**Hand-over after visit: culture media laboratory and its stores buyer**

They mix media and buffers, sterilise them, store them cold and pour them out over several days. They need a reusable 500 mL laboratory media bottle with a screw cap. Their complaints today are drips down the outside, caps that weep and scales nobody trusts.

Fixed by what they own:
- Racks and shaker clamps take a body 86 mm across, 176 mm high to the rim.
- The neck must be GL45: 45 mm round thread, 4 mm pitch, one start, right hand, 30 mm bore. Their other GL45 caps, filters and dispensers must screw on. Thread crests inside those caps can be as small as 42.45 mm.

What they ask:
- 500 mL working fill, with at least 100 mL of free space above it.
- Contents visible, and readable at each 100 mL from 100 to 400, true within 10%.
- At most 400 g empty, cap included.
- Stands full on a 10° slope.
- Steam at 121 °C for 15 minutes with media inside. The cap stays on but vents, at no more than one turn back.
- Closes by hand with 2 N·m at most, and then doesn't leak upside down. Comes off in four turns or fewer.
- Pours without drops running down the outside.
- Everything comes apart and goes back by bare hand for the washer. It meets 70% ethanol and dilute bleach, and nothing may leach into the media.

No pressure or vacuum work is asked for.

Volume is 200,000 a year. It's a mid-priced everyday item: cost counts, but a bottle that lasts counts more.

## Design

**What the bottle has to survive**

Steam sets the materials. Mechanical loads are small: full, the bottle weighs about 354 + 500 = 854 g, or 8.4 N in the hand. The hard points are a seal that works on an as-formed mouth, and a pouring edge that fits inside a GL45 cap.

**Glass or clear plastic**

Polycarbonate would save about 160 g on a 340 g body (density 1.2 against 2.23), but it degrades in repeated steam. Polypropylene (PP) bears steam but is cloudy. Glass stays clear and inert. Between glasses, stress from a sudden chill is about EαΔT/(1−ν): 0.26 MPa per kelvin for borosilicate 3.3 and 0.8 for soda-lime. I take borosilicate.

**Wall, volume and weight**

The 86 mm body gets a 3 mm wall, so the bore is 80 mm. The body holds about 504 mL up to the shoulder corner, the shoulder 102 and the neck 21, less 2 or 3 for rounding: about 624 mL to the brim. A 4 mm wall would add about 56 g over the 102 mm side (π × 79 × 102 × 1 mm³ × 2.23 g/cm³) and pass 400 g.

The shoulder leans 32° to the axis, so the bottle drains at a tilt of 122°. The base is 4.5 mm thick and pushed up 2 mm in the middle, which leaves a standing ring about 63 mm across. The ring's outer edge is at radius 32 mm, so on a 10° slope the bottle tips only if its centre of gravity is above 32/tan 10° = 181 mm. That is the top of the cap.

**A scale that allows for the base**

Each 100 mL takes 100,000/(π × 40²) = 19.9 mm. The lowest line must allow for the heel and the push-up. At 25.8 mm the plain cylinder gives 107.1 mL, less 3.7 for the push-up and 3.3 for the heel, so 100.1 mL. All four lines lie on the straight wall. Each has its figure beside it, 100 to 400, as bare lines would have to be counted. To the right of the figures stands a warning to loosen the cap half a turn before steaming. Lines, figures and warning are fired enamel in beds 0.15 mm deep, so the thin enamel lies below the surface that racks rub.

**Keeping drops off the neck**

A pouring lip formed in the glass adds no piece, but water wets glass and creeps round the edge. PP wets poorly, so I use a separate PP ring. It must pass cap crests of 42.45 mm; at 41.6 mm across it clears them by 0.4 mm a side.

A ring resting on a ledge below the rim would let liquid in between ring and glass. This one lies on the rim with a 0.3 mm flange that covers the rim's outer edge. Its drip edge stands 1 mm above the rim, and the last drop runs back down the flare into the mouth. The flange opening is 36 mm, so the 30 mm bore stays clear.

**Holding the ring through steam**

The skirt is 0.4 mm thick and ends in a 38 mm bead that snaps under a 39 mm glass lip. The bead stretches 1/38 = 2.6% on the way and catches 0.5 mm a side. The glass has a 14° lead-in above and a 22° undercut below. The seated bead is still about 0.2 mm a side tight on the undercut, which draws the flange onto the rim. The foot hangs 1 mm clear of the ledge, so nothing else stops the ring.

At 121 °C PP outgrows the glass by 38 × 147×10⁻⁶ × 100 = 0.56 mm across. The bead is then slack but still catches 0.2 mm a side, or 0.1 mm on a glass lip 0.2 mm under size. That leaves out creep: a bead relaxed to its seated 38.4 mm would have no catch left when hot, so its set after repeated steaming must be measured before release.

**Sealing on an as-formed mouth**

A liner on the rim would be one more piece to wash, and the ring already covers part of that face. A straight plug has to absorb the whole spread of the bore. I allow 29.7 to 30.6 mm as formed, which is 0.45 mm a side.

A cone turns that spread into cap travel. The cap carries a lip with a cone at 25° to the axis, which wedges 0.2 mm a side into the mouth's 1.2 mm rounded edge. That takes the last 40° or so of turning. At 1.8 N·m and a friction of 0.25, the torque arms are 21.8 × tan 15.7° = 6.1 mm in the thread and 0.25 × 15.1/sin 25° = 8.9 mm at the cone. Axial force is 1,800/15 = 120 N, or 120/(sin 25° × π × 30.2) = 3 N on each millimetre of seal.

The seal is also the stop. A low rib under the roof sits 0.6 mm above the ring, so the cone can follow a wide bore down before the rib touches.

**Thread, venting and grip**

Cap and neck threads overlap by 12 mm, which is three turns. The lead angle is 1.7° against a friction angle of about 14°, so the cap stays where it is set. Half a turn back lifts it 2 mm and opens 0.7 mm between lip and glass, or about 0.55 mm at 121 °C. Gas leaves through the thread clearance. A valve would add pieces to clean.

The cap is PP too; polyethylene melts at about 130 °C, too near the steam. It has 36 ribs, 1 mm proud, above a smooth 54 mm band.

**Making 200,000 a year**

The bottle is blown in a split mould with its thread and the beds for the print, annealed, then screen-printed and fired. This asks for round corners, a coarse thread and a collar for the transfer tongs. The 48 mm collar ends 4.5 mm below the shut cap.

The cap is injection moulded on an unscrewing core. Stripping it off would stretch the crests by about 6%. The outside has 1° of draft, the sealing lip has no undercut, and the gate sits in a 0.5 mm well in the roof.

The ring is injection moulded and gated in its foot, away from the pouring edge. The sleeve round the skirt draws back first, so the bead can spread as it strips off the core. No parts are bought in.

**Assembly**

Gauge the neck and mouth, press the ring on until it snaps, then screw the cap on with a torque-limited chuck. Leak-test samples upside down and check scales with weighed water.

**Check against the brief**

- **Size and neck:** met, 86 mm and 176 mm to the rim, GL45 with a 30 mm bore. A cap, filter or dispenser that seals on the rim outside 36 mm needs the ring taken off; the laboratory has yet to say which of theirs do.
- **Volume:** met, about 124 mL free above 500.
- **Scale:** the four lines are right as drawn and bear their figures, to be tested. A wall 1 mm too thick reads 5% off, and a floor 1 mm out adds another 5% at the lowest line. Together they use up the whole 10%, so both must be held closer.
- **Mass:** met as drawn, 354 g against 400. A wall 1 mm too thick would miss, so the glass may run at most 46 g over, which also keeps 100 mL free.
- **10° slope:** met.
- **Steam and venting:** the gap opens at half a turn; the full cycle is to be tested. A bottle heated shut can burst, so the print warns the user to loosen the cap half a turn before steaming.
- **Closing and leaks:** designed for 1.8 N·m, to be tested, also in the cold, where the cone shrinks. Opening should take about 1.2 N·m once the cone has relaxed by a quarter, and about 1.6 N·m straight after closing. If the lip is stiffer than I reckon, the hand stops 20 to 30° sooner, still on the seal.
- **Turns:** met, three.
- **Clean pouring:** to be tested.
- **Stripping by hand:** to be tested. I estimate 65 N to press the ring on all round at once, and less when it is worked round the edge. Pulling it off straight takes about 63 N on a flare only 0.9 mm proud; if fingers slip, the undercut must be eased.
- **Washing, ethanol, bleach and leaching:** glass and PP suit them; to be tested.
- **Lasting:** not shown; the steam and wash cycles that cap, ring and enamel bear have to be found.
- **Cost:** not costed. The blow mould forms the beds for the print: at 3 minutes a bottle, making those of the lines alone by hand in hot glass would take 10,000 hours a year. Printing on a smooth wall would do without them.

Other weak spots:
- Bare glass holds no fragments if it breaks. Plastic coats that bear 121 °C exist, but none is in the model; whether the laboratory wants one is still to be asked.
- A glass lip at its 39.2 mm limit raises the ring's stretch to 3.2%.
- The cap can push a half-fitted ring past its snap in a nominal mouth. In a 29.7 mm mouth the cap stops 0.3 mm higher, with the bead still on the crest, so the ring must be pressed home first.
- At a 30.6 mm bore the rib touches just before the full wedge is reached, with no travel left for creep; the gap must grow or the bore's limit come down.
- The cap's band is 4.4 mm thick where the thread starts, and may sink there.

design.py (build123d, millimetres) builds the pieces and their assembly, and ends with product, the parts list, where each made piece names the folder of its shop programs. Its other words: bodies: what moves as one, the first standing still; joints: a tree, each at 0 in the pose drawn; after: joints that move first; holds_by: the pair that keeps a setting, or hand, or load; flexible: thin and springy; stops: copies that meet at the end of a range; order: each copy with the way it comes from, and how far; show: about six seconds of the product at work; comes_out: pulls right out; bends: pressed aside as the other moves; carries: the load of its use; yearly: how many are made in a year; spec: the ratings, loads, sizes and flows of such a product.

FILE: design.py
"""Graduated glass media bottle, 500 mL, with a GL45 screw cap and a pouring ring."""
from math import pi, radians, tan

from build123d import *


# GL45 thread of neck and cap, DIN 168-1: one start, right hand
THREAD_D, ROOT_D, PITCH = 45, 42.3, 4  # the neck's 44.7 and the cap's 45.3 are drawn plain at one size
TURNS = 3  # from shut to free

# Bottle
BODY_D, HEIGHT, HEEL_R = 86, 176, 11
SHOULDER_Z, SHOULDER_R, SHOULDER_ANGLE = 107, 40, 32
THROAT_D, THROAT_R = 43, 9
COLLAR_D, COLLAR_Z, COLLAR_H, COLLAR_R = 48, 148, 3.5, 2.2
WALL, BASE = 3, 4.5
PUSH_UP, PUSH_UP_D, STAND_D = 2, 36, 60  # hollow base inside a standing ring
BORE_D, MOUTH_R = 30, 1.2  # GL45 bore, the seal's seat
THREAD_Z = 157  # lower end of the neck's thread
SEAT_D, SEAT_H = 39, 4.5  # lip that takes the pouring ring, formed in the neck mould to 0.2
LEAD_ANGLE, LEAD_H, LEAD_R = 14, 1.9, 4  # its lead-in
RAMP_ANGLE, CREST_H = 22, 2.6  # its undercut, and how far below the rim this begins
LEDGE_Z = HEIGHT - SEAT_H

# Graduation: a line for each 100 mL; the lowest allows for heel and push-up
TICK_Z, TICK_R, TICK_DEPTH = 25.8, 0.6, 0.15  # lines of fired enamel, here in shallow round beds
TICK_AT, TICK_ARC = 223, 23  # degrees from +X
TICK_LEVELS = [TICK_Z + i * 100e3 / (pi * (BODY_D / 2 - WALL) ** 2) for i in range(4)]

# Figures and warning, enamelled like the lines: words, letter size, degrees from +X, height
PRINT = [(str(100 * (i + 1)), 6, 257, z) for i, z in enumerate(TICK_LEVELS)] + [("mL", 6, 257, TICK_LEVELS[-1] - 7)] + [
    (words, 4, 292, 65 - 6 * i) for i, words in enumerate(["LOOSEN CAP", "HALF A TURN", "BEFORE", "STEAMING"])]

# Pouring ring: its flange lies on the rim, its skirt snaps under the lip, and it passes inside the cap's crests
RING_D, RING_H, RING_BORE, RING_W = 41.6, 4.5, 38.9, 0.4  # a thin skirt, so that a hand presses it on
FLANGE_D, FLANGE_H = 36, 0.3  # covers the rim's outer edge, so that drops run back into the mouth
FLARE_H, EDGE_W = 1, 0.5  # drip edge above the rim
BEAD_D, BEAD_H, BEAD_LEAD = 38, 0.9, 0.2  # catches 0.5 a side (0.2 at 121 C), and stays 0.2 tight when seated
RING_FOOT = FLARE_H - RING_H

# Cap
DRAFT = 1
CAP_D, CAP_H, BAND_H = 54, 25, 5.5
SKIRT_D, TOP_D, EDGE_R, BAND_R = 49.6, 48, 2.5, 0.6
RIBS, RIB_D, RIB_CIRCLE_D, RIB_ROOT_R = 36, 2.8, 48.8, 0.5
DIMPLE_D, DIMPLE_H, PIP_D = 5.5, 0.5, 1.8  # gate well and the gate's pip
ROOF, ENTRY_D, ENTRY_H = 2, 48, 2  # roof, and the plain mouth below the thread
HEADROOM = 3  # GL45 cap: from the rim to the ceiling
LIP_H, TIP_D, TIP_W = 5, 29.4, 0.4  # sealing lip, without undercut
CONE_ANGLE, CONE_H = 25, 2  # its cone, which the thread wedges 0.2 a side into the mouth
LAND_W, RESERVE = 1.2, 0.6  # rib that pushes the ring home; its gap lets the cone follow a wide bore or creep
CEILING = CAP_H - ROOF
CAP_Z = HEIGHT + HEADROOM - CEILING
CAP_THREAD_Z = LEDGE_Z - TURNS * PITCH - CAP_Z


def run(rise, angle=DRAFT):
    return rise * tan(radians(angle))


# Half sections: corners (r, z), or (r, z, R) where they are rounded
SLOPE = run(1, SHOULDER_ANGLE)
INNER_R, INNER_SHOULDER_Z = BODY_D / 2 - WALL, SHOULDER_Z - run(WALL, SHOULDER_ANGLE / 2)
BOTTLE_OUTSIDE = [
    (0, PUSH_UP), (PUSH_UP_D / 2, PUSH_UP, 20), (STAND_D / 2, 0, 15), (BODY_D / 2, 0, HEEL_R),  # base
    (BODY_D / 2, SHOULDER_Z, SHOULDER_R), (THROAT_D / 2, SHOULDER_Z + (BODY_D - THROAT_D) / 2 / SLOPE, THROAT_R),  # shoulder
    (THROAT_D / 2, COLLAR_Z - 1.5, 1.5), (COLLAR_D / 2, COLLAR_Z, COLLAR_R),  # collar
    (COLLAR_D / 2, COLLAR_Z + COLLAR_H, COLLAR_R), (ROOT_D / 2, COLLAR_Z + COLLAR_H + 1, 1.5),
    (ROOT_D / 2, THREAD_Z - 1, 1), (THREAD_D / 2, THREAD_Z), (THREAD_D / 2, LEDGE_Z, 0.5),  # thread
    (SEAT_D / 2 - run(SEAT_H - CREST_H, RAMP_ANGLE), LEDGE_Z, 0.6), (SEAT_D / 2, HEIGHT - CREST_H, 0.8),  # undercut
    (SEAT_D / 2, HEIGHT - LEAD_H, LEAD_R), (SEAT_D / 2 - run(LEAD_H, LEAD_ANGLE), HEIGHT, 0.6)]  # lead-in
BOTTLE_INSIDE = [
    (0, PUSH_UP + BASE), (PUSH_UP_D / 2, PUSH_UP + BASE, 20), (STAND_D / 2, BASE, 10), (INNER_R, BASE, HEEL_R - WALL),  # floor
    (INNER_R, INNER_SHOULDER_Z, SHOULDER_R - WALL), (BORE_D / 2, INNER_SHOULDER_Z + (INNER_R - BORE_D / 2) / SLOPE, 20),  # shoulder
    (BORE_D / 2, HEIGHT, MOUTH_R)]  # mouth

LAND_R, LAND_H = (RING_D - EDGE_W) / 2, HEADROOM - FLARE_H - RESERVE
LAND_Z, LIP_Z, WELL_Z = CEILING - LAND_H, CEILING - LIP_H, CAP_H - DIMPLE_H
CONE_R = TIP_D / 2 + run(CONE_H, CONE_ANGLE)
GATE_WELL = [(PIP_D / 2, CAP_H), (PIP_D / 2 + 0.2, WELL_Z, 0.3), (DIMPLE_D / 2 - 0.8, WELL_Z, 0.8), (DIMPLE_D / 2, CAP_H)]
CAP_CROWN = [(0, 0), (TOP_D / 2 + CAP_H, 0), (TOP_D / 2, CAP_H, EDGE_R), (0, CAP_H)]  # the ribs run out at 45 degrees
CAP_INSIDE = [
    (0, 0), (ENTRY_D / 2, 0), (ENTRY_D / 2 - run(ENTRY_H), ENTRY_H, 1),  # mouth
    (THREAD_D / 2, CAP_THREAD_Z), (THREAD_D / 2, CEILING, 0.6),  # thread
    (LAND_R + LAND_W / 2 + run(LAND_H), CEILING, 0.5), (LAND_R + LAND_W / 2, LAND_Z),  # rib over the ring
    (LAND_R - LAND_W / 2, LAND_Z), (LAND_R - LAND_W / 2 - run(LAND_H), CEILING, 0.5),
    (CONE_R + run(LIP_H - CONE_H), CEILING, 0.5), (CONE_R, LIP_Z + CONE_H), (TIP_D / 2, LIP_Z),  # sealing lip
    (TIP_D / 2 - TIP_W, LIP_Z), (TIP_D / 2 - TIP_W - run(LIP_H), CEILING, 0.5), (0, CEILING)]

FOOT_R, SKIRT_R, KNEE_Z = BEAD_D / 2 + BEAD_LEAD / 2, RING_BORE / 2 + RING_W, RING_FOOT + BEAD_H
RING_SECTION = [  # z = 0 lies on the rim
    (FLANGE_D / 2, 0), (RING_BORE / 2, 0, 0.4), (RING_BORE / 2, KNEE_Z, 1),  # inside
    (BEAD_D / 2, RING_FOOT + BEAD_LEAD), (FOOT_R, RING_FOOT), (FOOT_R + RING_W, RING_FOOT),  # bead
    (SKIRT_R, KNEE_Z, 1), (SKIRT_R + run(-KNEE_Z), 0, 1), (RING_D / 2, FLARE_H),  # outside
    (RING_D / 2 - EDGE_W, FLARE_H), (SKIRT_R - RING_W / 2, RING_W, 1), (FLANGE_D / 2, FLANGE_H)]  # funnel


def half_section(corners):
    with BuildSketch(Plane.XZ) as sketch:
        with BuildLine():
            FilletPolyline([c[:2] for c in corners], radius=[c[2] if len(c) > 2 else 0 for c in corners], close=True)
        make_face()
    return sketch.sketch


def make_print_beds():
    with BuildPart() as beds:
        for words, size, at, z in PRINT:
            with BuildSketch(Plane.XZ.rotated((0, 0, at + 90)).offset(BODY_D / 2 - 6)):  # faces outwards
                with Locations((0, z)):
                    Text(words, size, font_style=FontStyle.BOLD)
            extrude(amount=7)
        Cylinder(BODY_D / 2 - TICK_DEPTH, 2 * HEIGHT, mode=Mode.SUBTRACT)  # an even depth; blowing rounds the corners
    return beds.part


def make_bottle():
    with BuildPart() as bottle:
        revolve(half_section(BOTTLE_OUTSIDE + BOTTLE_INSIDE[::-1]), Axis.Z)
        with BuildSketch(Plane.XZ.rotated((0, 0, TICK_AT))):
            with Locations([(BODY_D / 2 + TICK_R - TICK_DEPTH, z) for z in TICK_LEVELS]):
                Circle(TICK_R)
        revolve(axis=Axis.Z, revolution_arc=TICK_ARC, mode=Mode.SUBTRACT)
        add(make_print_beds(), mode=Mode.SUBTRACT)
    return bottle.part


def make_cap():
    with BuildPart() as cap:
        with BuildSketch():  # smooth band
            Circle(CAP_D / 2)
        extrude(amount=BAND_H, taper=DRAFT)
        fillet(cap.edges().group_by(Axis.Z)[-1], BAND_R)
        with BuildSketch(Plane.XY.offset(BAND_H)) as grip:  # ribbed grip
            Circle(SKIRT_D / 2)
            with PolarLocations(RIB_CIRCLE_D / 2, RIBS):
                Circle(RIB_D / 2)
            fillet(grip.vertices(), RIB_ROOT_R)
        extrude(amount=CAP_H - BAND_H, taper=DRAFT)
        revolve(half_section(CAP_CROWN), Axis.Z, mode=Mode.INTERSECT)
        revolve(half_section(CAP_INSIDE), Axis.Z, mode=Mode.SUBTRACT)
        revolve(half_section(GATE_WELL), Axis.Z, mode=Mode.SUBTRACT)
    return cap.part


def make_pouring_ring():
    with BuildPart() as ring:
        revolve(half_section(RING_SECTION), Axis.Z)
    return ring.part


if __name__ == "__main__":
    assembly = Compound(children=[
        Location((0, 0, 0)) * make_bottle(),  # Bottle-1
        Location((0, 0, HEIGHT)) * make_pouring_ring(),  # Pouring ring-1
        Location((0, 0, CAP_Z)) * make_cap(),  # Cap-1
    ])

NECK_THREAD = {"male": True, "d": THREAD_D, "pitch": PITCH, "from": [0, 0, THREAD_Z], "to": [0, 0, LEDGE_Z]}
CAP_THREAD = {"male": False, "d": THREAD_D, "pitch": PITCH, "from": [0, 0, CAP_THREAD_Z], "to": [0, 0, CEILING - HEADROOM]}
VENT, FREE = 180, 360 * TURNS  # degrees back from shut
AWAY = FREE + 360 * CAP_H / PITCH  # the free cap is lifted straight off by its own height; given as degrees
CAP_ON_NECK, RING_ON_NECK = ["Cap-1", "Bottle-1"], ["Pouring ring-1", "Bottle-1"]
BY_WALL = {"grip": "Bottle-1", "at": [BODY_D / 2, 0, 70], "source": "worked"}
BY_RIBS = {"grip": "Cap-1", "at": [(RIB_CIRCLE_D + RIB_D) / 2, 0, CAP_Z + (BAND_H + CAP_H) / 2], "hold": "Bottle-1",
           "source": "worked; the cone has relaxed by a quarter when the cap is opened"}
BY_FLARE = {"grip": "Pouring ring-1", "at": [RING_D / 2, 0, HEIGHT + FLARE_H], "hold": "Bottle-1", "source": "worked"}
LOOSEN = [[0, 0], [3, 1200], [20, 600], [40, 10]]  # N mm: the cone breaks away, eases and leaves the mouth

product = {
    "name": "Media bottle, 500 mL, GL45",
    "yearly": 200000,
    "pieces": {
        "Bottle": {"folder": "bottle", "material": "borosilicate glass 3.3", "finish": "clear", "threads": [NECK_THREAD]},
        "Pouring ring": {"folder": "pouring_ring", "material": "PP medical", "finish": "#3f6cec plastic", "flexible": True},
        "Cap": {"folder": "cap", "material": "PP medical", "finish": "#3f6cec plastic", "threads": [CAP_THREAD]},
    },
    "bodies": {"bottle": ["Bottle-1"], "ring": ["Pouring ring-1"], "cap": ["Cap-1"]},
    "joints": [
        # The cap ends on its seal, hand-tight, with the lip's cone wedged into the mouth; friction there and in the thread holds it
        {"name": "cap", "type": "screw", "on": "bottle", "moves": "cap", "at": [0, 0, HEIGHT], "axis": [0, 0, 1],
         "pitch": PITCH, "range": [0, FREE], "comes_out": True, "holds_by": CAP_ON_NECK},
        # The ring snaps on until its flange meets the rim; for cleaning it is eased up from one side, here straight
        {"name": "ring", "type": "slide", "on": "bottle", "moves": "ring", "at": [0, 0, HEIGHT], "axis": [0, 0, 1],
         "range": [0, RING_H], "after": {"cap": AWAY}, "comes_out": True, "holds_by": RING_ON_NECK},
    ],
    "stops": [{"joint": "cap", "at": 0, "between": CAP_ON_NECK}, {"joint": "ring", "at": 0, "between": RING_ON_NECK}],
    "bends": [RING_ON_NECK],
    "carries": [{"on": ["Bottle-1"], "newtons": 6}],  # water to the brim
    "order": [
        {"put": ["Bottle-1"]},
        {"put": ["Pouring ring-1"], "from": [0, 0, 1], "travel": 10},  # pressed until its bead snaps in
        {"put": ["Cap-1"], "from": [0, 0, 1], "travel": 30},
    ],
    "show": [{"move": {"cap": VENT}, "seconds": 1}, {"move": {"cap": FREE}, "seconds": 2}, {"move": {"cap": 0}, "seconds": 3}],
    "spec": {
        "size": [BODY_D, BODY_D, CAP_Z + CAP_H], "grams": 354,
        "mates": [["Bottle-1", "GL45 neck"], ["Cap-1", "GL45 cap"]],
        "wetted": ["Bottle-1", "Pouring ring-1", "Cap-1"],
        # Glass, enamel and PP bear steam, with the cap loose
        "meets": ["water", "ethanol", "bleach", "autoclave"], "range_c": [0, 121],
        "flows": [{"of": "air", "bar": 0.1, "in": [0, 0, THREAD_Z], "out": [RING_D / 2 + 0.5, 0, HEIGHT - 1],
                   "open": {"cap": VENT}, "shut": {"cap": 0}}],
        "acts": [
            {"act": "lift", "mate": "bench", **BY_WALL, "by": ["weight"], "curve": [[0, 0], [1, 3.5], [100, 3.5]]},  # empty
            {"act": "screw cap open", "joint": "cap", "from": 0, "to": FREE, **BY_RIBS, "by": [CAP_ON_NECK],
             "curve": LOOSEN + [[FREE, 5]]},
            {"act": "take cap off", "mate": "GL45 neck", **BY_RIBS, "by": ["weight"], "curve": [[0, 0], [1, 0.13], [CAP_H, 0.13]]},
            {"act": "pour", "mate": "beaker", **BY_WALL, "by": ["weight"],
             "curve": [[0, 8.3], [70, 8.3], [90, 4.9], [105, 3.6], [90 + SHOULDER_ANGLE, 3.4]]},  # 500 mL; N against degrees of tilt
            {"act": "set cap on", "mate": "GL45 neck", **BY_RIBS, "by": ["weight"], "curve": [[CAP_H, -0.13], [1, -0.13], [0, 2]]},
            {"act": "screw cap close", "joint": "cap", "from": FREE, "to": 0, **BY_RIBS, "by": [CAP_ON_NECK],
             "curve": [[FREE, 5], [40, 10], [20, 800], [0, 1800]]},
            {"act": "loosen cap to vent", "joint": "cap", "from": 0, "to": VENT, **BY_RIBS, "by": [CAP_ON_NECK],
             "curve": LOOSEN + [[VENT, 5]]},
            {"act": "pull pouring ring off", "joint": "ring", "from": 0, "to": RING_H, **BY_FLARE, "by": [RING_ON_NECK],
             "curve": [[0, 28], [0.7, 63], [1.2, 25], [2.2, 0], [RING_H, 0]]},
            {"act": "press pouring ring on", "joint": "ring", "from": RING_H, "to": 0, **BY_FLARE, "by": [RING_ON_NECK],
             "curve": [[RING_H, 0], [3.2, 0], [3, 30], [1.8, 65], [1.1, 45], [0.7, -14], [0.1, -8], [0, 20]]},
        ],
    },
}
